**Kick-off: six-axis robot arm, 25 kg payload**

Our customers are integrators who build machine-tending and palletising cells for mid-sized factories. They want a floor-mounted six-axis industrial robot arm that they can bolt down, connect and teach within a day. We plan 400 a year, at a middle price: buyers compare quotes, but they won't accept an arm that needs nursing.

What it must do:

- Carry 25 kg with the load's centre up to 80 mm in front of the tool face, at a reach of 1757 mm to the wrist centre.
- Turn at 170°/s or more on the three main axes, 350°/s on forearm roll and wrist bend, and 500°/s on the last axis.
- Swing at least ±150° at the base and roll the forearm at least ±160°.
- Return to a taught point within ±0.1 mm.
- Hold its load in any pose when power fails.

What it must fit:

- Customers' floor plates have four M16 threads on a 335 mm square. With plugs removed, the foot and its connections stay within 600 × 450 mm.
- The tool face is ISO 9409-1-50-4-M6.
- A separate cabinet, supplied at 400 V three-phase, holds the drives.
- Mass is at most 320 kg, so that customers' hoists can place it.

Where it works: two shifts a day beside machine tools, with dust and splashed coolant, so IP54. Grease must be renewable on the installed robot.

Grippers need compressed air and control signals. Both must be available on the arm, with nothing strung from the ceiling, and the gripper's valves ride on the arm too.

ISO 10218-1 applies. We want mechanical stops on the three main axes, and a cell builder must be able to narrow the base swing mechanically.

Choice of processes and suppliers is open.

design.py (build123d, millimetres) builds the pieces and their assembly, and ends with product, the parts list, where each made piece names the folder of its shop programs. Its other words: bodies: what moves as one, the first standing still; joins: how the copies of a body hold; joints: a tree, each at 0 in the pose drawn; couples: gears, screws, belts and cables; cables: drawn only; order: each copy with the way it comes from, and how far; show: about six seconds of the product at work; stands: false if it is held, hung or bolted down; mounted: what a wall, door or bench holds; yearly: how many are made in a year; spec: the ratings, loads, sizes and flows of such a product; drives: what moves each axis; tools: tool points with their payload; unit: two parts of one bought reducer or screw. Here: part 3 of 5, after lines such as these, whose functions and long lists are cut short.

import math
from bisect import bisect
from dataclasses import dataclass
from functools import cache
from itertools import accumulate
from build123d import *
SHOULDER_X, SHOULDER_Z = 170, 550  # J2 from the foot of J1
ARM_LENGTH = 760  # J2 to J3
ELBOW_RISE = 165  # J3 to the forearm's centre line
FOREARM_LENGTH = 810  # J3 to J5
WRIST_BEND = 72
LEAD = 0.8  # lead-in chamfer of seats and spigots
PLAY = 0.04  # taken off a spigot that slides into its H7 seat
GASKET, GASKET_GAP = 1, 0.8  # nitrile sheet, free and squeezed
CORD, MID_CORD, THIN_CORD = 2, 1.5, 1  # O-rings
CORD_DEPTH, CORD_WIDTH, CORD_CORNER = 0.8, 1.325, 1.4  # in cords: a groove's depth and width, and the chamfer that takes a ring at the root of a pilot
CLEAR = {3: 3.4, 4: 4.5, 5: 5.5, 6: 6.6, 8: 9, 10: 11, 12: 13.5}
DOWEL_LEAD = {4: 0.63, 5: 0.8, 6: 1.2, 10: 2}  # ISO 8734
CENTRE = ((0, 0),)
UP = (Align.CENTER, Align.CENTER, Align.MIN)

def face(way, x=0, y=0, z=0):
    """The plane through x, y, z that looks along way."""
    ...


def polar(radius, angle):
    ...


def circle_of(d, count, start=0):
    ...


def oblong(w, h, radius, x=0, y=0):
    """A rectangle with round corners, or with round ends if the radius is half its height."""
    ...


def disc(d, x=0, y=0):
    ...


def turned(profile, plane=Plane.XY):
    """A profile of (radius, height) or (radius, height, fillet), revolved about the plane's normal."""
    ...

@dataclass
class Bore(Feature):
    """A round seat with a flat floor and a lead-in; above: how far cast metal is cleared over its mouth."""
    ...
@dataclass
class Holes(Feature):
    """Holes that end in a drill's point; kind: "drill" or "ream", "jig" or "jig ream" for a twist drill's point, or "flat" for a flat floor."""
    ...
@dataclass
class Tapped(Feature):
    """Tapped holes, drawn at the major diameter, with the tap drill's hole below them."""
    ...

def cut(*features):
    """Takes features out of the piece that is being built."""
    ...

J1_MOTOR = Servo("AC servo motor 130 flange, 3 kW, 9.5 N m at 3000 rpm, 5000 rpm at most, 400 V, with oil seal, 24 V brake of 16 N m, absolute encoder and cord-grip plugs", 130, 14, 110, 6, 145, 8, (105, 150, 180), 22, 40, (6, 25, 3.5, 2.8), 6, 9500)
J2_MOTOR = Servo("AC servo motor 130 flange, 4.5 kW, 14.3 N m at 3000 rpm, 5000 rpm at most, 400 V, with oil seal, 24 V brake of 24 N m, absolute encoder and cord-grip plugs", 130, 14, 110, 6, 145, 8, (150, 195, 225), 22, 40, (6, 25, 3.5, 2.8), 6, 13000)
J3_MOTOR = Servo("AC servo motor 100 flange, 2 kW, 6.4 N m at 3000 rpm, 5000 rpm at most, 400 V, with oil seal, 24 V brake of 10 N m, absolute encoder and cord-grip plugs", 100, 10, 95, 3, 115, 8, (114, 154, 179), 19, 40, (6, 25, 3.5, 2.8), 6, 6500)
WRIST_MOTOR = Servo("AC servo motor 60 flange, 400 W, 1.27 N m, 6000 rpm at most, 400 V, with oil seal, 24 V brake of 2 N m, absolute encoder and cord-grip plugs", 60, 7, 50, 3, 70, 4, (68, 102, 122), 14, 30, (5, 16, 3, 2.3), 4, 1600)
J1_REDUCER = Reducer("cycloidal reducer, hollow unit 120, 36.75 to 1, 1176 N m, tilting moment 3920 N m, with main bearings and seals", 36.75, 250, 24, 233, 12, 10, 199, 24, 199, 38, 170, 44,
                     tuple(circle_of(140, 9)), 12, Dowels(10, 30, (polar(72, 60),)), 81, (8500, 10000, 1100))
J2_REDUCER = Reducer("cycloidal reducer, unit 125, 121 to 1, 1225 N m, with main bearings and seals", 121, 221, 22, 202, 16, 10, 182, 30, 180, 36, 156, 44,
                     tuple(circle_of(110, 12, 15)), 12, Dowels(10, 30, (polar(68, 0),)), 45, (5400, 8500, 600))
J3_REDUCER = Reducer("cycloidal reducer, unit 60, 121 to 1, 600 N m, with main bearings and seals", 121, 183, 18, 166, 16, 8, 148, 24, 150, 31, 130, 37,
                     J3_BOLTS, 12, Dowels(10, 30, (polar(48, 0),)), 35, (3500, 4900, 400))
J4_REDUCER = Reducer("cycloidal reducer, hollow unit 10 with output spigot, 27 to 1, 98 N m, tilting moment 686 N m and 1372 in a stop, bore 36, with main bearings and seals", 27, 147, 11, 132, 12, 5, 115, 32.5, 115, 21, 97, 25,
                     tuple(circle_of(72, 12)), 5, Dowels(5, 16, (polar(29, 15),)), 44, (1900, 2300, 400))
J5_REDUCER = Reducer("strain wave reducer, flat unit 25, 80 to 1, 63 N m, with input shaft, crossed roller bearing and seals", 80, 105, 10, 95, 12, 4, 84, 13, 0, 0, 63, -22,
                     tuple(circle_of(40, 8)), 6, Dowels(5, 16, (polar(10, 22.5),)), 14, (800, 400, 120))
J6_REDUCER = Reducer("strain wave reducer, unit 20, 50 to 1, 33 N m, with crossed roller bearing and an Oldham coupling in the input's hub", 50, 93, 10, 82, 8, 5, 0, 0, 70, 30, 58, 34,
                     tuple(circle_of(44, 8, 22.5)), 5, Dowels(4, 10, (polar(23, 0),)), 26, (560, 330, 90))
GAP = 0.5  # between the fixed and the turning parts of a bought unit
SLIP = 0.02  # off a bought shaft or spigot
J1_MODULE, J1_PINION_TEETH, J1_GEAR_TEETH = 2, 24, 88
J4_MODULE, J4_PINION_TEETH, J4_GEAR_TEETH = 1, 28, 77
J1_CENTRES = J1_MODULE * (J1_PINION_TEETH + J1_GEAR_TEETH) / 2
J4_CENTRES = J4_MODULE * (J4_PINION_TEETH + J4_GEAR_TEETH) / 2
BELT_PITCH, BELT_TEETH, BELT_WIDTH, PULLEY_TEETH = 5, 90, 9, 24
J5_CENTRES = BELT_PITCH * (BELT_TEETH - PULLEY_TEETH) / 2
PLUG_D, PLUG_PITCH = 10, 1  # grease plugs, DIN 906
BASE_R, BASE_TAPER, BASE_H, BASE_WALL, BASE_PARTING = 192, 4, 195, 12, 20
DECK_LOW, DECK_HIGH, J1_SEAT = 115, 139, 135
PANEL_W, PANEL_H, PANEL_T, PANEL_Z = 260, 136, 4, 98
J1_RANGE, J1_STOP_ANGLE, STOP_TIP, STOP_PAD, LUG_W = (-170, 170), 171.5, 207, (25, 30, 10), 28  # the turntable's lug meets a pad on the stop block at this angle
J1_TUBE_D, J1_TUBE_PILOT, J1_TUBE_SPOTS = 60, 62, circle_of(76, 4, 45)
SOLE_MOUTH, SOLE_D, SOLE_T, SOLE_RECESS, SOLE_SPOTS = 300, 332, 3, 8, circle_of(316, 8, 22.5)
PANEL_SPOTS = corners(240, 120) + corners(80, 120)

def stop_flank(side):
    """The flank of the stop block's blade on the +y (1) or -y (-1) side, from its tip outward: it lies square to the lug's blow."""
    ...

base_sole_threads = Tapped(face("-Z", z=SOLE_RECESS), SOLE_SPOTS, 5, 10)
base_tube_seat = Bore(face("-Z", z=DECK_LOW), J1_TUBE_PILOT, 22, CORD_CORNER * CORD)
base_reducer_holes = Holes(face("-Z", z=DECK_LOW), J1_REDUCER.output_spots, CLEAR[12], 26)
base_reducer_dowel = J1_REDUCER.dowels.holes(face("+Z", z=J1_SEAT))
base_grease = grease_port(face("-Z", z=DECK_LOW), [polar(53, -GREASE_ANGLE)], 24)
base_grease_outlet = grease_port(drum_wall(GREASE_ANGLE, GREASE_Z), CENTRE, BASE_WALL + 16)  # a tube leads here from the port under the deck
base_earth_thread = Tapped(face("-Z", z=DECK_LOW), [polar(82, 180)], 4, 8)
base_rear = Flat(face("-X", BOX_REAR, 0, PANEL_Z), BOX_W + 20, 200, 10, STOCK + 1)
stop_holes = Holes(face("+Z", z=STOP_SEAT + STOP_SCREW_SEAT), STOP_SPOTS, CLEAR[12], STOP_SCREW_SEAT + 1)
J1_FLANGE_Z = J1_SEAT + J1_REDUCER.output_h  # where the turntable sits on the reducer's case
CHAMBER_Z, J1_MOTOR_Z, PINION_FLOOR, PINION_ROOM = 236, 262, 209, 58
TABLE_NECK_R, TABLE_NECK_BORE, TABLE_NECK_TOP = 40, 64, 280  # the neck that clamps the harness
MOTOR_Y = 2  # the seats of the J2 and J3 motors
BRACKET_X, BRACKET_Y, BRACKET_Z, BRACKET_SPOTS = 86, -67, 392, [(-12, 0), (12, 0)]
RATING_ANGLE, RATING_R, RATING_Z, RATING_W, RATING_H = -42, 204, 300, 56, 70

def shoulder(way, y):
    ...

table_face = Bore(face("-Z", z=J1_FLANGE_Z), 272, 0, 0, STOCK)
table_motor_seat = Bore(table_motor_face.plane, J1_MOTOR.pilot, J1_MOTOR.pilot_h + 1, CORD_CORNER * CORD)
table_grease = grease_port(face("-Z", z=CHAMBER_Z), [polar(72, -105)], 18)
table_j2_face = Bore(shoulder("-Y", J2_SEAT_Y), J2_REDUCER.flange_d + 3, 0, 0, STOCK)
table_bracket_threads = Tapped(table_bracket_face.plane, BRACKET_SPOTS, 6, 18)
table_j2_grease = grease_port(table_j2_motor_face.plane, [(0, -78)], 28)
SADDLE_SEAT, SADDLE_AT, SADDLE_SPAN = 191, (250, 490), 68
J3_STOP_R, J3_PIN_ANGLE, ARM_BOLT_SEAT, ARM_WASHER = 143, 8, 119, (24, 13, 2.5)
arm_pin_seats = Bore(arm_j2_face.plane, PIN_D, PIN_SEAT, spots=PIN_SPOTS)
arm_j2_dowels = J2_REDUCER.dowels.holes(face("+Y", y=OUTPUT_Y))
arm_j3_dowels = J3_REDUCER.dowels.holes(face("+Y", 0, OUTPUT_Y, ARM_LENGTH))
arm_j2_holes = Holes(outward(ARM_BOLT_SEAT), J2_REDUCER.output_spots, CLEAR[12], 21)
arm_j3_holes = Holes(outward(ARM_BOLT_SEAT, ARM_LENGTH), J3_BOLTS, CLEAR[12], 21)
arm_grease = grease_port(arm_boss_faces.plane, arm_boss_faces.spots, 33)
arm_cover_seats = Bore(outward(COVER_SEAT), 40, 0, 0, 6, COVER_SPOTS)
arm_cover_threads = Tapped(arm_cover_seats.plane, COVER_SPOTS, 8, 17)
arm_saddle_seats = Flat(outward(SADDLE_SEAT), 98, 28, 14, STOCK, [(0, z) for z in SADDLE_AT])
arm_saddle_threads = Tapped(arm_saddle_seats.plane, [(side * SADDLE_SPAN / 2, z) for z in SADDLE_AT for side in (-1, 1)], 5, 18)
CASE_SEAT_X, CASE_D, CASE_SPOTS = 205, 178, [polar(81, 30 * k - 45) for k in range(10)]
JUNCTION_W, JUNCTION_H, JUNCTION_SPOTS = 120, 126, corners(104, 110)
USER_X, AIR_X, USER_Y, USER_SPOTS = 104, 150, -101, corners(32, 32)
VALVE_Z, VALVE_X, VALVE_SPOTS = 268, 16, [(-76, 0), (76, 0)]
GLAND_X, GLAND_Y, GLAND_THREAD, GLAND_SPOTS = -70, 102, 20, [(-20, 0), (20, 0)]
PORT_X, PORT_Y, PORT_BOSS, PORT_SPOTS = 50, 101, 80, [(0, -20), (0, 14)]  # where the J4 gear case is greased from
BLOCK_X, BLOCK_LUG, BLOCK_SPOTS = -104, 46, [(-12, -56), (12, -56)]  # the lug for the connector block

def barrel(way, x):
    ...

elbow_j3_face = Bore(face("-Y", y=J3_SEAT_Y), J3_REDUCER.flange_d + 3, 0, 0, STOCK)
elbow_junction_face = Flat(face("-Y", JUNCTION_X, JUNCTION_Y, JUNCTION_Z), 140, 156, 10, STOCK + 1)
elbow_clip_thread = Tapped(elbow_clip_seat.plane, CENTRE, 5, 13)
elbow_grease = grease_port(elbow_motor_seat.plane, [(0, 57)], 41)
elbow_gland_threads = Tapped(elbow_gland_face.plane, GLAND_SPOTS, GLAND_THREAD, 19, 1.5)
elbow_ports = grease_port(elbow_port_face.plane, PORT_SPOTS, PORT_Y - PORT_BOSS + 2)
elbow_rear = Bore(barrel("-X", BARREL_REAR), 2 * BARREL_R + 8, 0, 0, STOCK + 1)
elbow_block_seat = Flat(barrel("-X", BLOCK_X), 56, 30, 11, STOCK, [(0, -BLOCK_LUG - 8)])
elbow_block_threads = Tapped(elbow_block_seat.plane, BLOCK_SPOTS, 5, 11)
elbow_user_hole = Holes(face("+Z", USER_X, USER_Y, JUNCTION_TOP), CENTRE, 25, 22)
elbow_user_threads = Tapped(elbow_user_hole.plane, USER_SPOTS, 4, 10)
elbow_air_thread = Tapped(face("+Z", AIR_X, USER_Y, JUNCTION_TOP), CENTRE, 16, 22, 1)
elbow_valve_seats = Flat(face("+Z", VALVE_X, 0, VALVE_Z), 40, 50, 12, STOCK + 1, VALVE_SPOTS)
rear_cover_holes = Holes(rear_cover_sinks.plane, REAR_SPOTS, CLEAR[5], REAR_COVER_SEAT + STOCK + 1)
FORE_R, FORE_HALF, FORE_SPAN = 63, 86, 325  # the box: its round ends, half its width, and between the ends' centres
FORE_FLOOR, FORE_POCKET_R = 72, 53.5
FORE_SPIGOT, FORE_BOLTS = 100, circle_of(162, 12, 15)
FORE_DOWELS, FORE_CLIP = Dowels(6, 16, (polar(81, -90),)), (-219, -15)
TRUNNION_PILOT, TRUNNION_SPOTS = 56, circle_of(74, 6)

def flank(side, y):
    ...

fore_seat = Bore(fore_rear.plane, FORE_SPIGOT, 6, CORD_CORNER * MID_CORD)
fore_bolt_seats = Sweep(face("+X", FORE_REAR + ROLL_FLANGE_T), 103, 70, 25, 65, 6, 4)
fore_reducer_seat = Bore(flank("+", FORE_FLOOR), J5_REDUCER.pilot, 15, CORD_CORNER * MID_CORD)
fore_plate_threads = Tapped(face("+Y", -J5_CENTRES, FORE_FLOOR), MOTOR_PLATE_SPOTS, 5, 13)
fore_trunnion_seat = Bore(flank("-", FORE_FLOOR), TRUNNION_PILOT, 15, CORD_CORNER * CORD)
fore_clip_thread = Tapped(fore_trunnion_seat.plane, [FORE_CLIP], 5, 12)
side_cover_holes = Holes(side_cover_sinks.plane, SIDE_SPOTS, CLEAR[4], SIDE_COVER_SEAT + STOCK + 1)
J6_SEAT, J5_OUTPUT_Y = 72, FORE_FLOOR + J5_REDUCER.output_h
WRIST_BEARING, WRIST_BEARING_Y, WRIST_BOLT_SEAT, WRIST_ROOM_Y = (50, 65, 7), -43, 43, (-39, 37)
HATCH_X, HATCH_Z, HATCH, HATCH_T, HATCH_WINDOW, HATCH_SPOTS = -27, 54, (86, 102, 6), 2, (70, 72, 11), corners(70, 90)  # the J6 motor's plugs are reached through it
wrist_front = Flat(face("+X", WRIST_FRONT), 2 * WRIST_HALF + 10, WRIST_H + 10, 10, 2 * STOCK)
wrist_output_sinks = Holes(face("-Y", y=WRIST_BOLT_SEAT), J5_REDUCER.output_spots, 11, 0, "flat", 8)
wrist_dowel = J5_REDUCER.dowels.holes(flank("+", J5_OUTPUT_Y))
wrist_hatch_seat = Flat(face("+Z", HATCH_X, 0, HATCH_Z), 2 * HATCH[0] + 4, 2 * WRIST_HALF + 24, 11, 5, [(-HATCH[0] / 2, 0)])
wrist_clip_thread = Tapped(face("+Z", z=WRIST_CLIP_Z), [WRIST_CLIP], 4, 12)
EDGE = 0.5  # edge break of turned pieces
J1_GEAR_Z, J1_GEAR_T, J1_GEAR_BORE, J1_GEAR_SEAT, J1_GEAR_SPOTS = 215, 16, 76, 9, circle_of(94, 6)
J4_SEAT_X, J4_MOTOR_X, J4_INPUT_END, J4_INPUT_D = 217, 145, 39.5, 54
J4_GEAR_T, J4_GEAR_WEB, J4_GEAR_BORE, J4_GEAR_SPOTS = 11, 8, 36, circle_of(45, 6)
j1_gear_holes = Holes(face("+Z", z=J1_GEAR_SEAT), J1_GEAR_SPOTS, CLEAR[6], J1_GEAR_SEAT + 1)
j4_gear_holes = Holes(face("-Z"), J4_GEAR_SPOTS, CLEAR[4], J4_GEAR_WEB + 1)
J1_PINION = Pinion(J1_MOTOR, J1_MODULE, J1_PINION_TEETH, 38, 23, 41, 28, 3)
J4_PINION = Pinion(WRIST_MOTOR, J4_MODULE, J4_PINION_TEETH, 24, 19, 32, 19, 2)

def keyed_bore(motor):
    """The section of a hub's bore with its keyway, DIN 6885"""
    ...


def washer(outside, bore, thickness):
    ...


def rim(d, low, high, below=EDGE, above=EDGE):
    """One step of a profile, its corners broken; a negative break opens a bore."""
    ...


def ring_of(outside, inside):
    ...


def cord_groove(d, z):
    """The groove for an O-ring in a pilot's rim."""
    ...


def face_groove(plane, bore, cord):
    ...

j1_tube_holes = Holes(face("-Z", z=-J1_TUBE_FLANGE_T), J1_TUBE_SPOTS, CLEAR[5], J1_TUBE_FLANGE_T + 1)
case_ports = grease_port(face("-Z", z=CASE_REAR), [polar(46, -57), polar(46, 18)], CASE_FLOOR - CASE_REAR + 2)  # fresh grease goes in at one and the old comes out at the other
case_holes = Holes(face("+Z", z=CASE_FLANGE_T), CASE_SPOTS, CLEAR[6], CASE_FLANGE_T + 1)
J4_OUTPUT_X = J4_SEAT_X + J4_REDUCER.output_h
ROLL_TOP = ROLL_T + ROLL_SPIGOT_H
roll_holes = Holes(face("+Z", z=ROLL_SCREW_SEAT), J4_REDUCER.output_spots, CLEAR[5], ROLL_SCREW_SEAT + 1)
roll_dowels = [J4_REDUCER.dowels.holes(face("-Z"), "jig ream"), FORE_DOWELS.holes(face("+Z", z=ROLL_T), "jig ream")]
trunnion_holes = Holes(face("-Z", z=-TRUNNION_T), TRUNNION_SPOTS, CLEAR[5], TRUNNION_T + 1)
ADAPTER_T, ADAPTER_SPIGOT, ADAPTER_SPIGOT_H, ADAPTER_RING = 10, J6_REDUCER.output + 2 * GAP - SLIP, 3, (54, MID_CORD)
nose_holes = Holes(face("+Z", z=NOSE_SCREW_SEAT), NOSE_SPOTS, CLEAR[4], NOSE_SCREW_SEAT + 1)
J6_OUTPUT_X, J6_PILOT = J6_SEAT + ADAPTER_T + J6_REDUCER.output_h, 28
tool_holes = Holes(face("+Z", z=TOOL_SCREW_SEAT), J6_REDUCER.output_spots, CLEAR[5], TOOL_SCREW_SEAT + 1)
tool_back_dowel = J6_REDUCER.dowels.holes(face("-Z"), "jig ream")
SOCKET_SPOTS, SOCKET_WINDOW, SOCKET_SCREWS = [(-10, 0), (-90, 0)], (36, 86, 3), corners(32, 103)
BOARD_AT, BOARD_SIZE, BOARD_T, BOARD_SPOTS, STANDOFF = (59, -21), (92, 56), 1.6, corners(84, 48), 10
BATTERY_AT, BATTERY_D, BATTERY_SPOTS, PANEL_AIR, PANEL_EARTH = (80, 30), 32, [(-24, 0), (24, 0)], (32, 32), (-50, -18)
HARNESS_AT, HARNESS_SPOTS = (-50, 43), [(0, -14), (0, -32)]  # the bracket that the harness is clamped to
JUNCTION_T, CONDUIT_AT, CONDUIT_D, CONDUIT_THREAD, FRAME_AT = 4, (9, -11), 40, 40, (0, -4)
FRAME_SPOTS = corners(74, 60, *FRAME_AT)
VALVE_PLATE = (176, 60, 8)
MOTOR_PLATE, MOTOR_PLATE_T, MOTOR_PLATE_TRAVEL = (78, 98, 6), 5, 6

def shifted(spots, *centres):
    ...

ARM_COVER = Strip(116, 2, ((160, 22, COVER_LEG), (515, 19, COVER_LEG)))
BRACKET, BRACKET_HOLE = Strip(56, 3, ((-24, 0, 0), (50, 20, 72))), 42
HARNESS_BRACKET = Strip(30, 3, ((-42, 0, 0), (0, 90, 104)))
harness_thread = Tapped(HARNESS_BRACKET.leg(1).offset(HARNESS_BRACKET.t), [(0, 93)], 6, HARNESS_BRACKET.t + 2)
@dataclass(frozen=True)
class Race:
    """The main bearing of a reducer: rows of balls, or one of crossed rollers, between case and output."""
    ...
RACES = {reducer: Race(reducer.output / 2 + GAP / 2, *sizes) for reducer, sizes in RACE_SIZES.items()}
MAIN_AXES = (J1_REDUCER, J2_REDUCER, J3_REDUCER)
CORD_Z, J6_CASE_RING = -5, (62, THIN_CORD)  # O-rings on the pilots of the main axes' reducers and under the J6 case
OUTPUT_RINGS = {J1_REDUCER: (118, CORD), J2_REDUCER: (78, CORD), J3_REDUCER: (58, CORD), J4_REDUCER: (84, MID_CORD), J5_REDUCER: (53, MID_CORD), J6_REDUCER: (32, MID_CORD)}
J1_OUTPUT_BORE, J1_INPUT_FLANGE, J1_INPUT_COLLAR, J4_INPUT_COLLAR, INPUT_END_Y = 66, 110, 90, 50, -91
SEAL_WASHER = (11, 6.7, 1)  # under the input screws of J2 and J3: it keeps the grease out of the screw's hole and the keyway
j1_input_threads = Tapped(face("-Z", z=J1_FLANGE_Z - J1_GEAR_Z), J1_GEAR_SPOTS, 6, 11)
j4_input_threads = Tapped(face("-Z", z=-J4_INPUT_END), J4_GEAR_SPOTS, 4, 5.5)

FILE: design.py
@cache
def make_main_bearing(reducer):
    race = RACES[reducer]
    with BuildPart() as row:
        add(washer(2 * race.radius + GAP / 2, 2 * race.radius - GAP / 2, 0.6 * race.size).moved(Pos(0, 0, -0.3 * race.size)))  # the cage
        with Locations([Rot(0, 0, 18 * k) * Pos(race.radius, 0, 0) * Rot(0, race.crossed * (45 + 90 * k), 0) for k in range(20)]):
            Cylinder(race.size / 2, 0.96 * race.size) if race.crossed else Sphere(race.size / 2)
    return row.part


def rim_ring(d):
    """Bore and cord of the O-ring in a pilot's rim."""
    return round(d - 2 * CORD_DEPTH * CORD, 1), CORD


@cache
def make_o_ring(bore, cord):
    with BuildPart() as ring:
        Torus((bore + cord) / 2, cord / 2)
    return ring.part


@cache
def make_reducer_case(reducer):
    low, high, bore = -reducer.pilot_h, max(reducer.nose_h, reducer.flange), reducer.output + 2 * GAP
    pilot = rim(reducer.pilot - PLAY, low, 0, LEAD, 0) if reducer.pilot else []
    nose = rim(reducer.nose - SLIP, reducer.flange, high, 0) if reducer.nose else []
    inside = {J5_REDUCER: rim(bore, low, 7, 0, 0) + rim(reducer.hub + 0.1, 7, high, 0, 0)}
    with BuildPart() as case:
        add(ring_of(pilot + rim(reducer.flange_d - SLIP, 0, reducer.flange) + nose, inside.get(reducer, rim(bore, low, high, 0, 0))))
        cut(reducer.holes, RACES[reducer])
        if reducer in MAIN_AXES:
            add(cord_groove(reducer.pilot, CORD_Z), mode=Mode.SUBTRACT)
        if reducer == J6_REDUCER:
            add(face_groove(face("-Z"), *J6_CASE_RING), mode=Mode.SUBTRACT)
    return case.part


@cache
def make_reducer_output(reducer):
    low, high, hub = GAP - reducer.pilot_h, reducer.output_h, reducer.hub + 2 * GAP
    inside = {J1_REDUCER: rim(hub, low, 12 - GAP, 0, 0) + rim(J1_INPUT_COLLAR + 2 * GAP, 12 - GAP, 20, 0, 0) + rim(J1_OUTPUT_BORE, 20, high, 0, 0),
              J4_REDUCER: rim(hub, low, -GAP, 0, 0) + rim(J4_INPUT_COLLAR + 2 * GAP, -GAP, 8 + GAP, 0, 0) + rim(hub, 8 + GAP, high, 0, 0),
              J5_REDUCER: [(0, high), (0, -6)] + rim(51, -6, 7 - GAP, 0, 0), J6_REDUCER: rim(47, 4, 17, 0, 0) + rim(J6_PILOT, 17, high, 0, -EDGE)}.get(reducer, rim(hub, low, high, 0, 0))
    with BuildPart() as output:
        add(ring_of(rim(reducer.output - SLIP, inside[0][1], inside[-1][1]), inside))
        cut(reducer.output_threads, reducer.dowels.mates(reducer.output_threads.plane, SLIP), RACES[reducer])
        add(face_groove(reducer.output_threads.plane, *OUTPUT_RINGS[reducer]), mode=Mode.SUBTRACT)
        if reducer == J1_REDUCER:  # the grease way, over the port in the base
            cut(Holes(reducer.output_threads.plane, base_grease.spots, 8, high - low + 1, "flat"))
    return output.part


def make_j1_input():
    seat, flange = J1_FLANGE_Z - J1_GEAR_Z, -J1_REDUCER.pilot_h - 1
    with BuildPart() as sleeve:
        add(ring_of(rim(J1_GEAR_BORE - SLIP, seat - 6, seat, EDGE, 0) + rim(J1_INPUT_FLANGE, seat, flange) + rim(J1_REDUCER.hub, flange, 12, 0, 0) + rim(J1_INPUT_COLLAR, 12, 20 - GAP), rim(J1_TUBE_D + 4, seat - 6, 20 - GAP, 0, 0)))
        cut(Holes(j1_input_threads.plane, J1_GEAR_SPOTS, 6, j1_input_threads.depth, "flat"))
    return sleeve.part


def keyed_input(motor, outside):
    """The input of a reducer that sits on the motor's shaft and is held by an end screw; z = 0 is the motor's flange face."""
    with BuildPart() as hub:
        add(ring_of(outside, rim(CLEAR[motor.end_screw], outside[0][1], outside[-1][1], 0, 0)))
        extrude(keyed_bore(motor), motor.shaft_l + 1, mode=Mode.SUBTRACT)
    return hub.part


def make_input_gear(motor, reducer):
    return keyed_input(motor, rim(reducer.hub, motor.shoulder, motor.shaft_l + 8, 1) + rim(22, motor.shaft_l + 8, MOTOR_Y - INPUT_END_Y, 0))


def make_j4_input():
    collar, end = -J4_REDUCER.pilot_h - GAP, J4_REDUCER.output_h - 1
    with BuildPart() as shaft:
        add(ring_of(rim(J4_INPUT_D - SLIP, -J4_INPUT_END, collar, EDGE, 0) + rim(J4_REDUCER.hub, collar, 0, 0, 0) + rim(J4_INPUT_COLLAR, 0, 8) + rim(J4_REDUCER.hub, 8, end, 0),
                    rim(J4_GEAR_BORE, -J4_INPUT_END, end, 0, 0)))
        cut(Holes(j4_input_threads.plane, J4_GEAR_SPOTS, 4, j4_input_threads.depth, "flat"))
    return shaft.part


def make_j5_input():
    motor = WRIST_MOTOR
    with BuildPart() as shaft:
        add(turned([(0, -4), *rim(50, -4, 6), *rim(J5_REDUCER.hub - SLIP, 6, motor.shaft_l, 0), (0, motor.shaft_l)]))
        extrude(motor.key_seat * oblong(motor.key[1], motor.key[0], motor.key[0] / 2), motor.key[0], mode=Mode.SUBTRACT)
    return shaft.part


J6_INPUT_END = WRIST_MOTOR.shaft_l + 4


def make_j6_input():
    low, high = ADAPTER_T + 5, ADAPTER_T + 15
    return keyed_input(WRIST_MOTOR, rim(J6_REDUCER.hub, WRIST_MOTOR.shoulder, low, EDGE, 0) + rim(46, low, high) + rim(J6_REDUCER.hub, high, J6_INPUT_END, 0))


# ---------------------------------------------------------------- belt stage, bearing and seals
PULLEY_R, PULLEY_Z, PULLEY_HUB, PULLEY_HUB_L, PULLEY_FLANGE, PULLEY_FLANGE_T = PULLEY_TEETH * BELT_PITCH / (2 * math.pi), 11, 28, 7, 43, 1.5
BELT_LAND, BELT_BACK, BELT_TOOTH = 0.57, 1.2, [(-1.5, 0), (-0.7, 1.9), (0.7, 1.9), (1.5, 0)]  # HTD 5M
BELT_Z = PULLEY_Z + PULLEY_HUB_L + PULLEY_FLANGE_T + BELT_WIDTH / 2 + 1
J1_SEAL, J2_SEAL, J3_SEAL, J5_SEAL = (J1_TUBE_D, 80, 8), (J2_REDUCER.hub, 62, 8), (J3_REDUCER.hub, 52, 7), (*WRIST_BEARING[:2], 6)
BEARING_RACE, BEARING_GAP, BEARING_SEAL_T = Race(sum(WRIST_BEARING[:2]) / 4, 3.75, (WRIST_BEARING[2] / 2,)), 2.25, 0.8

pulley_thread = Tapped(face("+X", PULLEY_HUB / 2, 0, PULLEY_HUB_L / 2), CENTRE, 4, 6)


@cache
def make_pulley():
    face_w = BELT_WIDTH + 2
    with BuildPart() as pulley:
        Cylinder(PULLEY_HUB / 2, PULLEY_HUB_L, align=UP)
        with Locations((0, 0, PULLEY_HUB_L), (0, 0, PULLEY_HUB_L + PULLEY_FLANGE_T + face_w)):
            Cylinder(PULLEY_FLANGE / 2, PULLEY_FLANGE_T, align=UP)
        with BuildSketch(Plane.XY.offset(PULLEY_HUB_L + PULLEY_FLANGE_T)):
            Circle(PULLEY_R - BELT_LAND)
            with PolarLocations(PULLEY_R - BELT_LAND, PULLEY_TEETH, 180 / PULLEY_TEETH):
                SlotOverall(4.4, 3.2, mode=Mode.SUBTRACT)
        extrude(amount=face_w)
        extrude(keyed_bore(WRIST_MOTOR), 30, mode=Mode.SUBTRACT)
        cut(pulley_thread)
    return pulley.part


def make_belt():
    def along(s, inward):
        """The point s along the pitch line, clockwise from the top of the motor's pulley."""
        back, s = divmod(s, BELT_TEETH * BELT_PITCH / 2)
        x, y = polar(PULLEY_R - inward, 90 - math.degrees(max(s - J5_CENTRES, 0) / PULLEY_R))
        x += min(s, J5_CENTRES) - J5_CENTRES / 2
        return (-x, -y) if back else (x, y)

    teeth = [along((k + 0.5) * BELT_PITCH + s, BELT_LAND + depth) for k in range(BELT_TEETH) for s, depth in BELT_TOOTH]
    r = PULLEY_R + BELT_BACK
    with BuildPart() as belt:
        extrude(Face(oblong(J5_CENTRES + 2 * r, 2 * r, r).outer_wire(), [Wire.make_polygon(teeth)]), BELT_WIDTH / 2, dir=(0, 0, 1), both=True)
    return belt.part


def make_bearing_ring(inside, outside):
    with BuildPart() as ring:
        add(ring_of(rim(outside, 0, WRIST_BEARING[2], 0.3, 0.3), rim(inside, 0, WRIST_BEARING[2], -0.3, -0.3)))
        cut(BEARING_RACE)
    return ring.part


def bearing_seals(place):
    """The bearing's two rubber seals: each sits in the outer ring and wipes the inner one."""
    middle = 2 * BEARING_RACE.radius
    return [place * Pos(0, 0, z) * washer(middle + BEARING_GAP, middle - BEARING_GAP + SLIP, BEARING_SEAL_T) for z in (EDGE, WRIST_BEARING[2] - EDGE - BEARING_SEAL_T)]


def make_bearing_balls():
    r, size = BEARING_RACE.radius, BEARING_RACE.size
    with BuildPart() as balls:
        add(washer(2 * r + 1.2, 2 * r - 1.2, 2).moved(Pos(0, 0, BEARING_RACE.levels[0] - 1)))  # the cage
        with Locations((0, 0, BEARING_RACE.levels[0])), PolarLocations(r, 20):
            Sphere(size / 2)
    return balls.part


@cache
def make_seal(shaft, outside, width):
    """A lip seal, its air side on z = 0."""
    r, h = shaft / 2, (outside - shaft) / 2
    shell = [(0.93, 0), (1, 0.1), (1, 0.9), (0.93, 1), (0.74, 1), (0.74, 0.28)]
    lip = [(0.3, 0.28), (0.3, 0.76), (0.36, 0.84), (0.25, 0.95), (0, 0.72), (0.2, 0.28), (0.22, 0)]
    with BuildPart() as seal:
        add(turned([(r + a * h, b * width) for a, b in shell] + [(r + a * width, b * width) for a, b in lip]))
    return seal.part


# ---------------------------------------------------------------- fittings and electrical parts: the mounting face on z = 0
SADDLE_T, SOCKET_FLANGE, RING_T = 2, 4, 0.8
SADDLE_W, SADDLE_RIB = 18, (1.5, 1.2)  # the rib's height and width: it sits in one of the conduit's grooves
# contacts (x, y, d): three modules for the motors, each with one large motor's three phases and four small pins, and one for the brakes
POWER_PINS = [(x, y + row, d) for y in (-22, -7, 8) for row, d, columns in ((-3, 4, (-10, 0, 10)), (3, 1.6, (-12, -4, 4, 12))) for x in columns] + [(x, y, 1.6) for x in range(-12, 14, 5) for y in (19, 25)]
SIGNAL_PINS = [(x - 0.5, y - 0.5, 1.6) for x in range(-12, 14, 5) for y in range(-27, 29, 5)]
EARTH_WASHER, CABLE_SEAL_H, CABLE_SEAL_LIP, CABLE_SEAL_GRIP, FRAME_T = (7.6, 4.1, 0.9), 18, 3, 0.05, 16
CELL, BATTERY_EAR, BATTERY_L, BATTERY_NECK, CAP_H = (26.2, 50), 3, 46, 12, 11
UNION_STUB, UNION_H, LINER_T, LINER_GRIP, CLIP_T, CLIP_TAB = 8, 21, 1.5, 0.4, 2.5, 2
BLOCK_T, BLOCK_HALF, BLOCK_PORTS = 3, 25, [(row, column) for row in (-9, 27, 9, -27) for column in (-10, -28)]  # power and encoder of J3 to J6
FITTING_BORE, FITTING_L, FITTING_STUB, FITTING_COLLAR, FITTING_SLEEVE = 33, 34, 12, 6, 20
USER_FLANGE, USER_SOCKET_H, USER_PLUG_H, AIR_STUB, AIR_H, GLAND_STUB, GLAND_H = 3, 18, 80, 20, 14, 10, 22
ISLAND_L, ISLAND_W, ISLAND_H, ISLAND_SEAT = 254, 44, 27, 12
ISLAND_PLUG, ISLAND_INLET, LOOP_D = face("-X", -14, -ISLAND_W / 2 - 9, 14), face("-Y", 54, -ISLAND_W / 2 - 6, 14), 15


def hexagon(across_flats):
    with BuildSketch() as sketch:
        RegularPolygon(across_flats / 2, 6, major_radius=False)
    return sketch.face()


def make_grease_plug():
    with BuildPart() as plug:
        add(turned([(0, -8), *rim(PLUG_D, -8, 0), (0, 0)]))
        extrude(hexagon(5), -4, mode=Mode.SUBTRACT)
    return plug.part


def make_union():
    with BuildPart() as union:
        add(turned([(0, -UNION_STUB), *rim(PLUG_D, -UNION_STUB, 0, EDGE, 0), *rim(13.8, 0, UNION_H, 0), (0, UNION_H)]))
        extrude(hexagon(14), 5)
        cut(Bore(face("+Z", z=UNION_H), 8.2, 16, 0))
        Hole(3)
    return union.part

@cache
def make_dowel(d, length):
    lead = DOWEL_LEAD[d]
    with BuildPart() as pin:
        with Locations((0, 0, lead)):
            Cylinder(d / 2, length - lead, align=UP)
        fillet(pin.edges().sort_by(Axis.Z)[-1], 0.08 * d)  # the end that is struck
        Cone(d / 2 - lead * math.tan(math.radians(15)), d / 2, lead, align=UP)
    return pin.part


def make_stop_pad():
    with BuildPart() as pad:
        extrude(oblong(*STOP_PAD[:2], 2), STOP_PAD[2])
    return pad.part


def make_liner(bore, length):
    """A flanged sleeve that keeps the cables off a steel tube and both its mouths."""
    r, grip = bore / 2 - LINER_T, bore / 2 + LINER_GRIP / 2
    with BuildPart() as liner:
        add(turned([(r, -length - LINER_T, 0.6), (grip, -length - LINER_T), (grip, 0), (r + 5, 0), (r + 5, 2), (r, 2, 1.8)]))
    return liner.part


@dataclass(frozen=True)
class Clip:
    """A rubber-lined P-clip: its screw on the origin, the bundle along y."""
    d: float
    screw: int
    width: float

    @property
    def axis(self):
        return self.d / 2 + CLIP_T + self.screw, 0, self.d / 2 + CLIP_T


# each is smaller than what it grips: the harness's insert of 52.5, the four leads through J4, 13.4 across, and the two to J6, 11 across
HARNESS_CLIP, J4_CLIP, J6_CLIP = Clip(50, 6, 15), Clip(12, 5, 12), Clip(10, 4, 12)


def make_clip(sizes):
    x = sizes.axis[0]
    with BuildPart() as clip:
        extrude(oblong(x + sizes.screw + 1, sizes.width, 2, (x - sizes.screw - 1) / 2 + 2), CLIP_TAB)
        extrude(face("+Y", *sizes.axis) * disc(sizes.d + 2 * CLIP_T - 0.2), sizes.width / 2, both=True)
        extrude(face("+Y", *sizes.axis) * disc(sizes.d), sizes.width, both=True, mode=Mode.SUBTRACT)
        cut(Holes(face("+Z", z=CLIP_TAB), CENTRE, CLEAR[sizes.screw], CLIP_TAB, "flat"))
    return clip.part


def block_port(k, side):
    return face(side + "X", BLOCK_HALF * (1 if side == "+" else -1), *BLOCK_PORTS[k])


def make_connector_block():
    with BuildPart() as block:
        extrude(oblong(40, 102, 4, 0, -13), BLOCK_T)
        extrude(oblong(20, 74, 2), -38)
        for k in range(len(BLOCK_PORTS)):
            extrude(block_port(k, "+") * disc(15), -2 * BLOCK_HALF)
        cut(*(Bore(block_port(k, side), 10, 6, 0) for k in range(len(BLOCK_PORTS)) for side in "+-"), Holes(face("+Z", z=BLOCK_T), BLOCK_SPOTS, CLEAR[5], BLOCK_T, "flat"))
    return block.part


def make_saddle():
    r = CONDUIT_D / 2
    with BuildPart() as saddle:
        extrude(oblong(SADDLE_SPAN + 16, SADDLE_W, 4), SADDLE_T)
        for grow, width, mode in ((SADDLE_T, SADDLE_W, Mode.ADD), (0, SADDLE_W, Mode.SUBTRACT), (0, SADDLE_RIB[1], Mode.ADD), (-SADDLE_RIB[0], SADDLE_W, Mode.SUBTRACT)):
            with BuildSketch(Plane.XZ):
                Rectangle(2 * (r + grow), r, align=(Align.CENTER, Align.MIN))
                with Locations((0, r)):
                    Circle(r + grow)
                split(bisect_by=Plane.XZ, keep=Keep.BOTTOM)
            extrude(amount=width / 2, both=True, mode=mode)
        cut(Holes(face("+Z", z=SADDLE_T), circle_of(SADDLE_SPAN, 2), CLEAR[5], SADDLE_T))
    return saddle.part


def make_straight_fitting():
    with BuildPart() as fitting:
        add(turned([(0, -FITTING_STUB), *rim(CONDUIT_THREAD, -FITTING_STUB, 0, 1, 0), *rim(CONDUIT_D + 8, 0, FITTING_L, 0, 1), (0, FITTING_L)]))
        extrude(hexagon(50), FITTING_COLLAR)
        cut(Bore(face("+Z", z=FITTING_L), CONDUIT_D + 0.6, FITTING_SLEEVE, 0))
        Hole(FITTING_BORE / 2)
    return fitting.part


def make_locknut():
    with BuildPart() as nut:
        extrude(hexagon(46), FITTING_COLLAR)
        Hole(CONDUIT_THREAD / 2)
    return nut.part


def make_gland():
    with BuildPart() as gland:
        add(turned([(0, -GLAND_STUB), *rim(GLAND_THREAD, -GLAND_STUB, 0, EDGE, 0), (11, 0), (11, GLAND_H, 3.5), (0, GLAND_H)]))
        extrude(hexagon(24), 5)
        extrude(face("+Z", z=7) * hexagon(24), 8)
        Hole(5)
    return gland.part


def make_air_fitting():
    with BuildPart() as fitting:
        add(turned([(0, -AIR_STUB), *rim(16, -AIR_STUB, 0, EDGE, 0), *rim(13, 0, AIR_H, 0), (0, AIR_H)]))
        extrude(hexagon(19), 7)
        Hole(4.1)
    return fitting.part


def make_user_socket():
    with BuildPart() as socket:
        extrude(oblong(40, 40, 3), USER_FLANGE)
        add(turned([(0, -8), *rim(24, -8, 0, EDGE, 0), *rim(30, 0, USER_SOCKET_H, 0), (0, USER_SOCKET_H)]))
        cut(Holes(face("+Z", z=USER_FLANGE), USER_SPOTS, CLEAR[4], USER_FLANGE, "flat"), Bore(face("-Z", z=-8), 12, 8, 0))
    return socket.part


def make_user_plug():
    with BuildPart() as plug:
        add(turned([(0, USER_SOCKET_H), (15, USER_SOCKET_H), (15, 9), *rim(38, 9, 34, 1, 1), *rim(31, 34, 56, 0, 1), *rim(35, 56, 66, 1, 1), *rim(27, 66, USER_PLUG_H, 0, 1), (0, USER_PLUG_H)]))
        cut(Bore(face("+Z", z=USER_PLUG_H), LOOP_D + 2, 14, 0))
    return plug.part


def make_valve_island():
    with BuildPart() as island:
        extrude(oblong(ISLAND_L, ISLAND_W, 3), ISLAND_SEAT)
        with Locations([(x, 0, ISLAND_SEAT) for x in (-108, -54, -18, 18, 54, 108)]):
            Box(32, ISLAND_W - 4, ISLAND_H - ISLAND_SEAT, align=UP)
        for port, d, length in ((ISLAND_PLUG, LOOP_D + 1, 40), (ISLAND_INLET, 8.2, 12)):
            extrude(port * disc(d + 6), -length)
            cut(Bore(port, d, 6, 0))
        cut(Holes(face("+Z", z=ISLAND_SEAT), VALVE_SPOTS, CLEAR[6], ISLAND_SEAT, "flat"))
    return island.part


def make_panel_socket(contacts):
    w, h, r = SOCKET_WINDOW
    with BuildPart() as socket:
        extrude(oblong(43, h + 27, 4), SOCKET_FLANGE)
        extrude(oblong(43, h + 7, 6), 29)
        extrude(oblong(w - 2, h - 2, r), -14)
        extrude(face("+Z", z=29) * oblong(w - 2, h - 2, r), -12, mode=Mode.SUBTRACT)
        extrude([face("+Z", z=17) * disc(d, x, y) for x, y, d in contacts], 9)
        with Locations([(0, side * 24, 20) for side in (-1, 1)]):  # pins for the plug's locking levers
            Cylinder(2.5, 49, rotation=(0, 90, 0))
        extrude(face("+Z", z=29) * oblong(w - 2, h - 2, r), -3, mode=Mode.SUBTRACT)
        cut(Holes(face("+Z", z=SOCKET_FLANGE), SOCKET_SCREWS, CLEAR[4], SOCKET_FLANGE, "flat"))
    return socket.part


def make_standoff():
    with BuildPart() as standoff:
        extrude(hexagon(5.5), STANDOFF)
        add(turned([(0, -PANEL_T), *rim(3, -PANEL_T, 0, 0.3, 0), (0, 0)]))
        cut(Bore(face("+Z", z=STANDOFF), 3, 6, 0))
    return standoff.part


def make_battery_holder():
    """It goes through the panel, so that the cell is changed from outside with the cabinet on."""
    with BuildPart() as holder:
        extrude(oblong(58, BATTERY_D + 6, 12), BATTERY_EAR)
        add(turned([(0, -BATTERY_L), *rim(BATTERY_D, -BATTERY_L, BATTERY_NECK), (0, BATTERY_NECK)]))
        cut(Bore(face("+Z", z=BATTERY_NECK), CELL[0] + 0.8, CELL[1] + GAP, 0), Holes(face("+Z", z=BATTERY_EAR), BATTERY_SPOTS, CLEAR[3], BATTERY_EAR, "flat"))
    return holder.part


def make_battery():
    with BuildPart() as cell:
        add(turned([(0, 0), *rim(CELL[0], 0, CELL[1] - 1.5), *rim(7, CELL[1] - 1.5, CELL[1], 0), (0, CELL[1])]))
    return cell.part


def make_battery_cap():
    with BuildPart() as cap:
        add(turned([(0, -GAP), (4, -GAP), (4, 0), (BATTERY_D / 2, 0), (BATTERY_D / 2, 3 - CAP_H), *rim(BATTERY_D + 6, 3 - CAP_H, 3, EDGE, 1), (0, 3)]))
    return cap.part


def make_ring_terminal():
    with BuildPart() as terminal:
        Cylinder(4, RING_T, align=UP)
        Box(3.4, 9, RING_T, align=(Align.CENTER, Align.MIN, Align.MIN))
        extrude(face("+Y", 0, 7, 2.3) * disc(4.4), 10)
        cut(Bore(face("+Y", 0, 17, 2.3), 3.2, 7, 0))
        Hole(2.15)
    return terminal.part


def make_cable_seal(bore, cables):
    """A split rubber plug with a lip, and a hole for each cable (x, y, d); its grip is a share of the bore."""
    with BuildPart() as seal:
        add(turned([(0, -CABLE_SEAL_H), *rim(bore * (1 + CABLE_SEAL_GRIP), -CABLE_SEAL_H, 0, 0.03 * bore, 0), *rim(bore + 7, 0, CABLE_SEAL_LIP, 0, 1), (0, CABLE_SEAL_LIP)]))
        for x, y, d in cables:
            extrude(disc(d, x, y), CABLE_SEAL_H, both=True, mode=Mode.SUBTRACT)
    return seal.part


frame_threads = Tapped(face("+Z"), FRAME_SPOTS, 4, 11)


def make_entry_frame(cables):
    """A split frame behind the junction cover that grips each cable (x, y, d) where it leaves the conduit"""
    with BuildPart() as frame:
        extrude(oblong(84, 76, 5, *FRAME_AT), -FRAME_T)
        cut(Bore(face("+Z", *CONDUIT_AT), 56, FITTING_STUB - JUNCTION_T + 1, 0), frame_threads)
        for x, y, d in cables:
            extrude(disc(d, x, y), -FRAME_T, mode=Mode.SUBTRACT)
    return frame.part


# ---------------------------------------------------------------- screws
HEADS = {"ISO4762": {3: (5.5, 3, 2.5), 4: (7, 4, 3), 5: (8.5, 5, 4), 6: (10, 6, 5), 8: (13, 8, 6), 10: (16, 10, 8), 12: (18, 12, 10)},
         "ISO7380": {4: (7.6, 2.2, 2.5), 5: (9.5, 2.75, 3), 8: (14, 4.4, 5)}, "ISO4026": {4: (0, 0, 2)}}  # diameter, height, key


@cache
def make_screw(standard, d, length):
    head, height, key = HEADS[standard][d]
    r, tip = head / 2, min(0.12 * d, 0.6)
    crown = {"ISO4762": [(r, 0), (r, 0.9 * height), (0.9 * r, height)], "ISO7380": [(r, 0), (r, 0.15 * height), (0.88 * r, 0.45 * height), (0.66 * r, 0.78 * height), (0.46 * r, height)], "ISO4026": []}[standard]
    with BuildPart() as screw:
        add(turned([(0, -length), *rim(d, -length, 0, tip, 0), *crown, (0, height)]))
        extrude(face("+Z", z=height) * hexagon(key), -0.55 * (height or d), mode=Mode.SUBTRACT)
    return screw.part


# ---------------------------------------------------------------- where everything sits
FLOOR, FLIP = Location(), Rot(180, 0, 0)
ARM = Pos(SHOULDER_X, 0, SHOULDER_Z)
ELBOW = ARM * Pos(0, 0, ARM_LENGTH)
FORE = ELBOW * Pos(FOREARM_LENGTH, 0, ELBOW_RISE)
WRIST = FORE * Rot(0, WRIST_BEND, 0)
SQUEEZED = Pos(0, 0, -(GASKET + GASKET_GAP) / 2)  # a gasket under its cover


def at(plane, frame=FLOOR):
    return frame * Location(plane)


def seats(frame, feature, lift=0):
    return [frame * place for place in feature.places(lift)]


J1_UNIT, J2_UNIT, J3_UNIT = at(table_face.plane), at(table_j2_face.plane), at(elbow_j3_face.plane, ELBOW)
J4_UNIT, J5_UNIT, J6_UNIT = at(barrel("+X", J4_SEAT_X), ELBOW), at(fore_reducer_seat.plane, FORE), at(face("+X", J6_SEAT + ADAPTER_T), WRIST)
J5_OUTPUT = at(fore_reducer_seat.plane, WRIST)
J1_DRIVE = at(face("-Z", -J1_CENTRES, 0, J1_MOTOR_Z))
J2_ROTOR, J3_ROTOR = at(shoulder("-Y", MOTOR_Y)), at(face("-Y", y=MOTOR_Y), ELBOW)
J2_DRIVE, J3_DRIVE = J2_ROTOR * Rot(0, 0, -90), J3_ROTOR * Rot(0, 0, 180)
J4_DRIVE, J5_DRIVE, J6_DRIVE = at(face("+X", J4_MOTOR_X, 0, ELBOW_RISE - J4_CENTRES), ELBOW), at(fore_plate_threads.plane, FORE), at(face("+X", J6_SEAT), WRIST)
J1_ROTOR, J4_ROTOR = J1_DRIVE * Rot(0, 0, 180 / J1_PINION_TEETH), J4_DRIVE * Rot(0, 0, 90 + 180 / J4_PINION_TEETH)  # a gap toward the gear
WRIST_DRIVES, WRIST_ROTORS = [J4_DRIVE, J5_DRIVE, J6_DRIVE], [J4_ROTOR, J5_DRIVE, J6_DRIVE]
J1_PINION_AT, J4_PINION_AT = J1_ROTOR * Pos(0, 0, J1_MOTOR.shoulder), J4_ROTOR * Pos(0, 0, WRIST_MOTOR.shoulder)
J1_GEAR_AT, J1_TUBE_AT = Pos(0, 0, J1_GEAR_Z), Pos(0, 0, DECK_LOW)
J4_INPUT = J4_UNIT * Rot(0, 0, -90)
J4_GEAR_AT = J4_INPUT * Pos(0, 0, -J4_INPUT_END - J4_GEAR_WEB)
CASE_AT, ROLL_AT = at(barrel("+X", CASE_SEAT_X), ELBOW), at(barrel("+X", J4_OUTPUT_X), ELBOW)
PULLEYS = [place * Pos(0, 0, PULLEY_Z) for place in (J5_DRIVE, J5_UNIT)]
TRUNNION_AT, BEARING_AT = at(face("+Y", y=-FORE_FLOOR), FORE), at(face("-Y", y=WRIST_BEARING_Y), WRIST)
NOSE_AT, TOOL_AT = at(wrist_front.plane.offset(GASKET_GAP), WRIST), at(face("+X", J6_OUTPUT_X), WRIST)
PANEL_AT = at(base_rear.plane.offset(GASKET_GAP))
SOCKETS = [PANEL_AT * Pos(*spot, PANEL_T) for spot in SOCKET_SPOTS]
STANDOFFS = [PANEL_AT * Pos(*spot) * FLIP for spot in shifted(BOARD_SPOTS, BOARD_AT)]
BOARD = PANEL_AT * Pos(*BOARD_AT, -STANDOFF) * FLIP
BATTERY = PANEL_AT * Pos(*BATTERY_AT, PANEL_T)
HARNESS = PANEL_AT * Pos(*HARNESS_AT, -HARNESS_BRACKET.t)
SOLE_AT, HATCH_AT = at(base_sole_threads.plane.offset(GASKET_GAP)), at(wrist_hatch_seat.plane.offset(GASKET_GAP), WRIST)
EARTHS = [PANEL_AT * Pos(*PANEL_EARTH) * FLIP, seats(FLOOR, base_earth_thread)[0] * Rot(0, 0, 180)]
AIR_FITTINGS = [PANEL_AT * Pos(*PANEL_AIR, PANEL_T), at(elbow_air_thread.plane, ELBOW)]
REAR_AT, JUNCTION_AT = at(elbow_rear.plane.offset(GASKET_GAP), ELBOW), at(elbow_junction_face.plane.offset(GASKET_GAP), ELBOW)
SIDE_COVERS = [at(flank(side, FORE_HALF + GASKET_GAP), FORE) for side in "-+"]
BRACKET_AT = at(Plane((BRACKET_X, BRACKET_Y - BRACKET.t, BRACKET_Z), x_dir=(0, 0, -1), z_dir=(0, 1, 0)))
LOWER_FITTING = at(BRACKET.leg(1), BRACKET_AT) * Pos(0, BRACKET_HOLE, 0) * FLIP
UPPER_FITTING = JUNCTION_AT * Pos(*CONDUIT_AT, JUNCTION_T)
LOCKNUTS = [LOWER_FITTING * Pos(0, 0, -BRACKET.t) * FLIP, UPPER_FITTING * Pos(0, 0, -JUNCTION_T) * FLIP]
RATING_AT = at(Plane((*polar(RATING_R, RATING_ANGLE), RATING_Z), x_dir=polar(1, RATING_ANGLE + 90), z_dir=polar(1, RATING_ANGLE)))
ARM_COVER_AT, SADDLES = at(arm_cover_seats.plane, ARM), seats(ARM, arm_saddle_seats)
USER_AT, VALVE_AT, GLANDS = at(elbow_user_hole.plane, ELBOW), at(elbow_valve_seats.plane, ELBOW), seats(ELBOW, elbow_gland_threads)
ISLAND_AT = VALVE_AT * Pos(0, 0, VALVE_PLATE[2])
BLOCK_AT, STOP_PINS = at(elbow_block_seat.plane, ELBOW), seats(ARM, arm_pin_seats)
STOP_PADS = [at(stop_flank(side)) * Pos(STOP_PAD[0] / 2, 0, 0) for side in (1, -1)]
CLIPS = {"Harness clip": (HARNESS_CLIP, seats(HARNESS, harness_thread, -HARNESS_BRACKET.t)[0] * FLIP), "Forearm clip": (J4_CLIP, seats(FORE, fore_clip_thread)[0] * Rot(0, 0, 90)),
         "Wrist clip": (J6_CLIP, seats(WRIST, wrist_clip_thread)[0] * Rot(0, 0, -90)), "Elbow clip": (J4_CLIP, seats(ELBOW, elbow_clip_thread)[0] * Rot(0, 0, -90))}
INSERT_AT = at(face("+Y", *HARNESS_CLIP.axis).offset(HARNESS_CLIP.width / 2), CLIPS["Harness clip"][1])  # the loop pulls its lip against the clip
NECK_AT, FITTING_BACK = Pos(0, 0, TABLE_NECK_TOP), LOWER_FITTING * Pos(0, 0, -FITTING_STUB) * FLIP
J4_TUBE_AT = ROLL_AT * Pos(0, 0, ROLL_TOP) * FLIP
GREASE_PLUGS = (seats(FLOOR, base_grease_outlet, -1) + [place * FLIP for place in seats(FLOOR, table_grease, -14)] + seats(FLOOR, table_j2_grease) + seats(ARM, arm_grease) + seats(ELBOW, elbow_grease)
                + seats(ELBOW, elbow_ports))
# a tube leads from each port that is shut in to a plug on the outside: the ports first, then the walls
UNIONS = seats(FLOOR, base_grease) + seats(CASE_AT, case_ports) + [place * FLIP for place in seats(FLOOR, base_grease_outlet, -BASE_WALL - 13) + seats(ELBOW, elbow_ports, PORT_BOSS - PORT_Y - 1)]
# the body that carries each set of dowels, the piece that it is pressed into, its sizes and its places
DOWELS = {
    "J1 dowel": ("base", "Base", J1_REDUCER.dowels, seats(FLOOR, base_reducer_dowel)),
    "J2 dowel": ("lower arm", "Lower arm", J2_REDUCER.dowels, seats(ARM, arm_j2_dowels)),
    "J3 dowel": ("lower arm", "Lower arm", J3_REDUCER.dowels, seats(ARM, arm_j3_dowels)),
    "J4 dowel": ("forearm", "Transition flange", J4_REDUCER.dowels, seats(ROLL_AT, roll_dowels[0])),
    "Forearm dowel": ("forearm", "Transition flange", FORE_DOWELS, seats(ROLL_AT, roll_dowels[1])),
    "J5 dowel": ("wrist", "Wrist housing", J5_REDUCER.dowels, seats(WRIST, wrist_dowel)),
    "J6 dowel": ("flange", "Tool flange", J6_REDUCER.dowels, seats(TOOL_AT, tool_back_dowel)),
}


def dowels(name):
    *_, sizes, places = DOWELS[name]
    return [place * Pos(0, 0, -sizes.length / 2) * make_dowel(sizes.d, sizes.length) for place in places]


def clip(name):
    sizes, place = CLIPS[name]
    return place * make_clip(sizes)


def in_groove(place, bore, cord):
    return place * Pos(0, 0, -CORD_DEPTH * cord / 2) * make_o_ring(bore, cord)


def output_ring(unit, reducer):
    return in_groove(at(reducer.output_threads.plane, unit), *OUTPUT_RINGS[reducer])


# O-rings at the roots of pilots and round them: the body that carries each, the mouth of its seat, its bore and its cord
PILOT_RINGS = {
    "J1 tube O-ring": ("base", at(base_tube_seat.plane), J1_TUBE_PILOT, CORD),
    "J1 motor O-ring": ("turntable", at(table_motor_seat.plane), J1_MOTOR.pilot, CORD),
    "J4 motor O-ring": ("elbow", J4_DRIVE * FLIP, WRIST_MOTOR.pilot, THIN_CORD),
    "J4 pilot O-ring": ("elbow", J4_UNIT, J4_REDUCER.pilot, CORD),
    "Forearm O-ring": ("forearm", at(fore_seat.plane, FORE), FORE_SPIGOT, MID_CORD),
    "J5 pilot O-ring": ("forearm", J5_UNIT, J5_REDUCER.pilot, MID_CORD),
    "Trunnion O-ring": ("forearm", at(fore_trunnion_seat.plane, FORE), TRUNNION_PILOT, CORD),
    "J6 motor O-ring": ("wrist", J6_DRIVE * FLIP, *ADAPTER_RING),
}


def pilot_ring(name):
    _, mouth, bore, cord = PILOT_RINGS[name]
    return in_groove(mouth, bore, cord)


def bearing_rows(unit, reducer):
    return [unit * Pos(0, 0, z) * make_main_bearing(reducer) for z in RACES[reducer].levels]


@dataclass
class Screws:
    """A set of like screws: the body that carries them, their size, and where their heads bear."""
    body: str
    d: int
    length: int
    places: list
    standard: str = "ISO4762"

    def __iter__(self):
        return (place * make_screw(self.standard, self.d, self.length) for place in self.places)


def above(places, lift, spots=CENTRE):
    return [place * Pos(x, y, lift) for place in places for x, y in spots]


def motor_screws(body, motor, drive, length):
    return Screws(body, motor.screw, length, above([drive * FLIP], motor.flange, motor.spots))


def clip_screw(body, name, length):
    sizes, place = CLIPS[name]
    return Screws(body, sizes.screw, length, above([place], CLIP_TAB))


def case_screws(body, reducer, unit, length):
    return Screws(body, reducer.screw, length, seats(unit, reducer.holes))


# Cap screws are class 12.9. All screws are set with medium threadlocker, and the faces of the reducers' outputs get anaerobic flange sealant.
SCREWS = {
    "J1 output screw": Screws("base", 12, 40, seats(FLOOR, base_reducer_holes)),
    "J1 tube screw": Screws("base", 5, 14, seats(J1_TUBE_AT, j1_tube_holes)),
    "Stop block screw": Screws("base", 12, 35, seats(FLOOR, stop_holes)),
    "Sole screw": Screws("base", 5, 12, above([SOLE_AT], SOLE_T, SOLE_SPOTS), "ISO7380"),
    "Harness bracket screw": Screws("base", 5, 8, [place * FLIP for place in above([HARNESS], 0, HARNESS_SPOTS)]),
    "Harness clip screw": clip_screw("base", "Harness clip", 8),
    "Panel screw": Screws("base", 5, 12, above([PANEL_AT], PANEL_T, PANEL_SPOTS), "ISO7380"),
    "Socket screw": Screws("base", 4, 8, above(SOCKETS, SOCKET_FLANGE, SOCKET_SCREWS)),
    "Board screw": Screws("base", 3, 6, above(STANDOFFS, STANDOFF + BOARD_T)),
    "Battery screw": Screws("base", 3, 6, above([BATTERY], BATTERY_EAR, BATTERY_SPOTS)),
    "Earth screw": Screws("base", 4, 6, above(EARTHS, RING_T + EARTH_WASHER[2])),
    "J1 case screw": case_screws("turntable", J1_REDUCER, J1_UNIT, 40),
    "J1 gear screw": Screws("J1 input", 6, 16, seats(J1_GEAR_AT, j1_gear_holes)),
    "J1 motor screw": motor_screws("turntable", J1_MOTOR, J1_DRIVE, 30),
    "J1 pinion screw": Screws("J1 rotor", 6, 16, above([J1_PINION_AT], J1_PINION.washer_seat + J1_PINION.washer_t)),
    "Bracket screw": Screws("turntable", 6, 16, seats(FLOOR, table_bracket_threads, BRACKET.t)),
    "J2 case screw": case_screws("turntable", J2_REDUCER, J2_UNIT, 40),
    "J2 motor screw": motor_screws("turntable", J2_MOTOR, J2_DRIVE, 30),
    "J2 input screw": Screws("J2 rotor", 6, 65, above([J2_ROTOR], MOTOR_Y - INPUT_END_Y + SEAL_WASHER[2])),
    "J2 output screw": Screws("lower arm", 12, 40, seats(ARM, arm_j2_holes, ARM_WASHER[2])),
    "J3 output screw": Screws("lower arm", 12, 40, seats(ARM, arm_j3_holes, ARM_WASHER[2])),
    "Saddle screw": Screws("lower arm", 5, 12, seats(ARM, arm_saddle_threads, SADDLE_T)),
    "Arm cover screw": Screws("lower arm", 8, 16, seats(ARM, arm_cover_threads, ARM_COVER.t), "ISO7380"),
    "J3 case screw": case_screws("elbow", J3_REDUCER, J3_UNIT, 35),
    "J3 motor screw": motor_screws("elbow", J3_MOTOR, J3_DRIVE, 25),
    "J3 input screw": Screws("J3 rotor", 6, 65, above([J3_ROTOR], MOTOR_Y - INPUT_END_Y + SEAL_WASHER[2])),
    "Junction screw": Screws("elbow", 5, 16, above([JUNCTION_AT], JUNCTION_T, JUNCTION_SPOTS), "ISO7380"),
    "Entry frame screw": Screws("elbow", 4, 12, above([JUNCTION_AT], JUNCTION_T, FRAME_SPOTS), "ISO7380"),
    "Connector block screw": Screws("elbow", 5, 12, seats(ELBOW, elbow_block_threads, BLOCK_T)),
    "Elbow clip screw": clip_screw("elbow", "Elbow clip", 12),
    "Rear cover screw": Screws("elbow", 5, 20, seats(REAR_AT, rear_cover_holes)),
    "User socket screw": Screws("elbow", 4, 10, seats(ELBOW, elbow_user_threads, USER_FLANGE)),
    "Valve screw": Screws("elbow", 6, 30, above([ISLAND_AT], ISLAND_SEAT, VALVE_SPOTS)),
    "J4 case screw": Screws("elbow", 6, 25, seats(CASE_AT, case_holes)),
    "J4 reducer screw": case_screws("elbow", J4_REDUCER, J4_UNIT, 20),
    "J4 motor screw": motor_screws("elbow", WRIST_MOTOR, J4_DRIVE, 16),
    "J4 pinion screw": Screws("J4 rotor", 4, 12, above([J4_PINION_AT], J4_PINION.washer_seat + J4_PINION.washer_t)),
    "J4 gear screw": Screws("J4 input", 4, 12, seats(J4_GEAR_AT, j4_gear_holes)),
    "J4 output screw": Screws("forearm", 5, 12, seats(ROLL_AT, roll_holes)),
    "Forearm screw": Screws("forearm", 8, 30, above([at(fore_bolt_seats.plane, FORE)], 0, FORE_BOLTS)),
    "J5 reducer screw": case_screws("forearm", J5_REDUCER, J5_UNIT, 20),
    "J5 motor screw": motor_screws("forearm", WRIST_MOTOR, J5_DRIVE, 12),

    "Motor plate screw": Screws("forearm", 5, 14, seats(FORE, fore_plate_threads, MOTOR_PLATE_T)),
    "Motor pulley screw": Screws("J5 rotor", 4, 5, seats(PULLEYS[0], pulley_thread), "ISO4026"),
    "Reducer pulley screw": Screws("J5 input", 4, 5, seats(PULLEYS[1], pulley_thread), "ISO4026"),
    "Trunnion screw": Screws("forearm", 5, 16, seats(TRUNNION_AT, trunnion_holes)),
    "Forearm clip screw": clip_screw("forearm", "Forearm clip", 10),
    "Near cover screw": Screws("forearm", 4, 14, seats(SIDE_COVERS[0], side_cover_holes)),
    "Far cover screw": Screws("forearm", 4, 14, seats(SIDE_COVERS[1], side_cover_holes)),
    "J5 output screw": Screws("wrist", 6, 16, seats(WRIST, wrist_output_sinks)),
    "J6 reducer screw": case_screws("wrist", J6_REDUCER, J6_UNIT, 30),
    "J6 motor screw": motor_screws("wrist", WRIST_MOTOR, J6_DRIVE, 16),
    "J6 input screw": Screws("J6 rotor", 4, 12, above([J6_DRIVE], J6_INPUT_END)),
    "Wrist clip screw": clip_screw("wrist", "Wrist clip", 10),
    "Hatch screw": Screws("wrist", 4, 10, above([HATCH_AT], HATCH_T, HATCH_SPOTS), "ISO7380"),
    "Nose screw": Screws("wrist", 4, 12, seats(NOSE_AT, nose_holes)),
    "Tool flange screw": Screws("flange", 5, 25, seats(TOOL_AT, tool_holes)),
}


# ---------------------------------------------------------------- harness
def point(frame, x=0, y=0, z=0):
    return (frame * Pos(x, y, z)).position


def bends(*stations):
    """Straights and arcs through stations (body, point) or (body, corner, radius), as (body, point, heading). An arc across a joint names the bodies of its start, middle and end."""
    spots = [Vector(station[1]) for station in stations]
    ways = [(b - a).normalized() for a, b in zip(spots, spots[1:])]
    run = [(stations[0][0], spots[0], ways[0])]
    for (body, _, radius), corner, before, after in zip(stations[1:-1], spots[1:], ways, ways[1:]):
        half = math.radians(before.get_angle(after)) / 2
        arc = [(corner - before * radius * math.tan(half), before), (corner + after * radius * math.tan(half), after)]
        if half > 0.3:
            arc.insert(1, (corner + (after - before).normalized() * radius * (1 / math.cos(half) - 1), (before + after).normalized()))
        run += [(carrier, *station) for carrier, station in zip(body if isinstance(body, tuple) else [body] * 3, arc if half > 0.01 else [(corner, after)])]
    return run + [(stations[-1][0], spots[-1], ways[-1])]


def lane(run, offset, lay=0):
    """A cable beside a run, carried round its bends; lay: the degrees a metre by which the bundle is twisted along the lower arm."""
    beside, (_, before, last) = [], run[0]
    for body, spot, way in run:
        offset -= (last + way) * (offset.dot(way) / (1 + last.dot(way)))
        if body == "lower arm":
            offset = offset.rotate(Axis((0, 0, 0), way), lay * (spot - before).length / 1000)
        beside.append((body, spot + offset, way))
        before, last = spot, way
    return beside


def backward(run):
    return [(body, spot, -way) for body, spot, way in run[::-1]]


def onward(run, reach, radius, *stations):
    """A run that goes straight on for reach, and then through further stations, all bent to one radius."""
    body, spot, way = run[-1]
    return run + bends((body, spot), (body, spot + way * reach, radius), *((*station, radius) for station in stations))[1:]


def into(body, mouth, reach, depth=3):
    """The last corner before a plug, and the cable's end in it."""
    return (body, point(mouth, z=reach)), (body, point(mouth, z=-depth))


def cable(d, finish, run):
    kept = [station for station, last in zip(run, [None, *run]) if last is None or (station[1] - last[1]).length > 2]
    return {"d": d, "finish": finish, "through": [[body, [round(v, 2) for v in spot], [round(v, 4) for v in way]] for body, spot, way in kept]}


POWER, SIGNAL, AIR = "black rubber", "dark grey rubber", "clear"
CONDUIT_BEND, CONDUIT_Y, CABLE_BEND = 125, -SADDLE_SEAT - CONDUIT_D / 2, 3.15
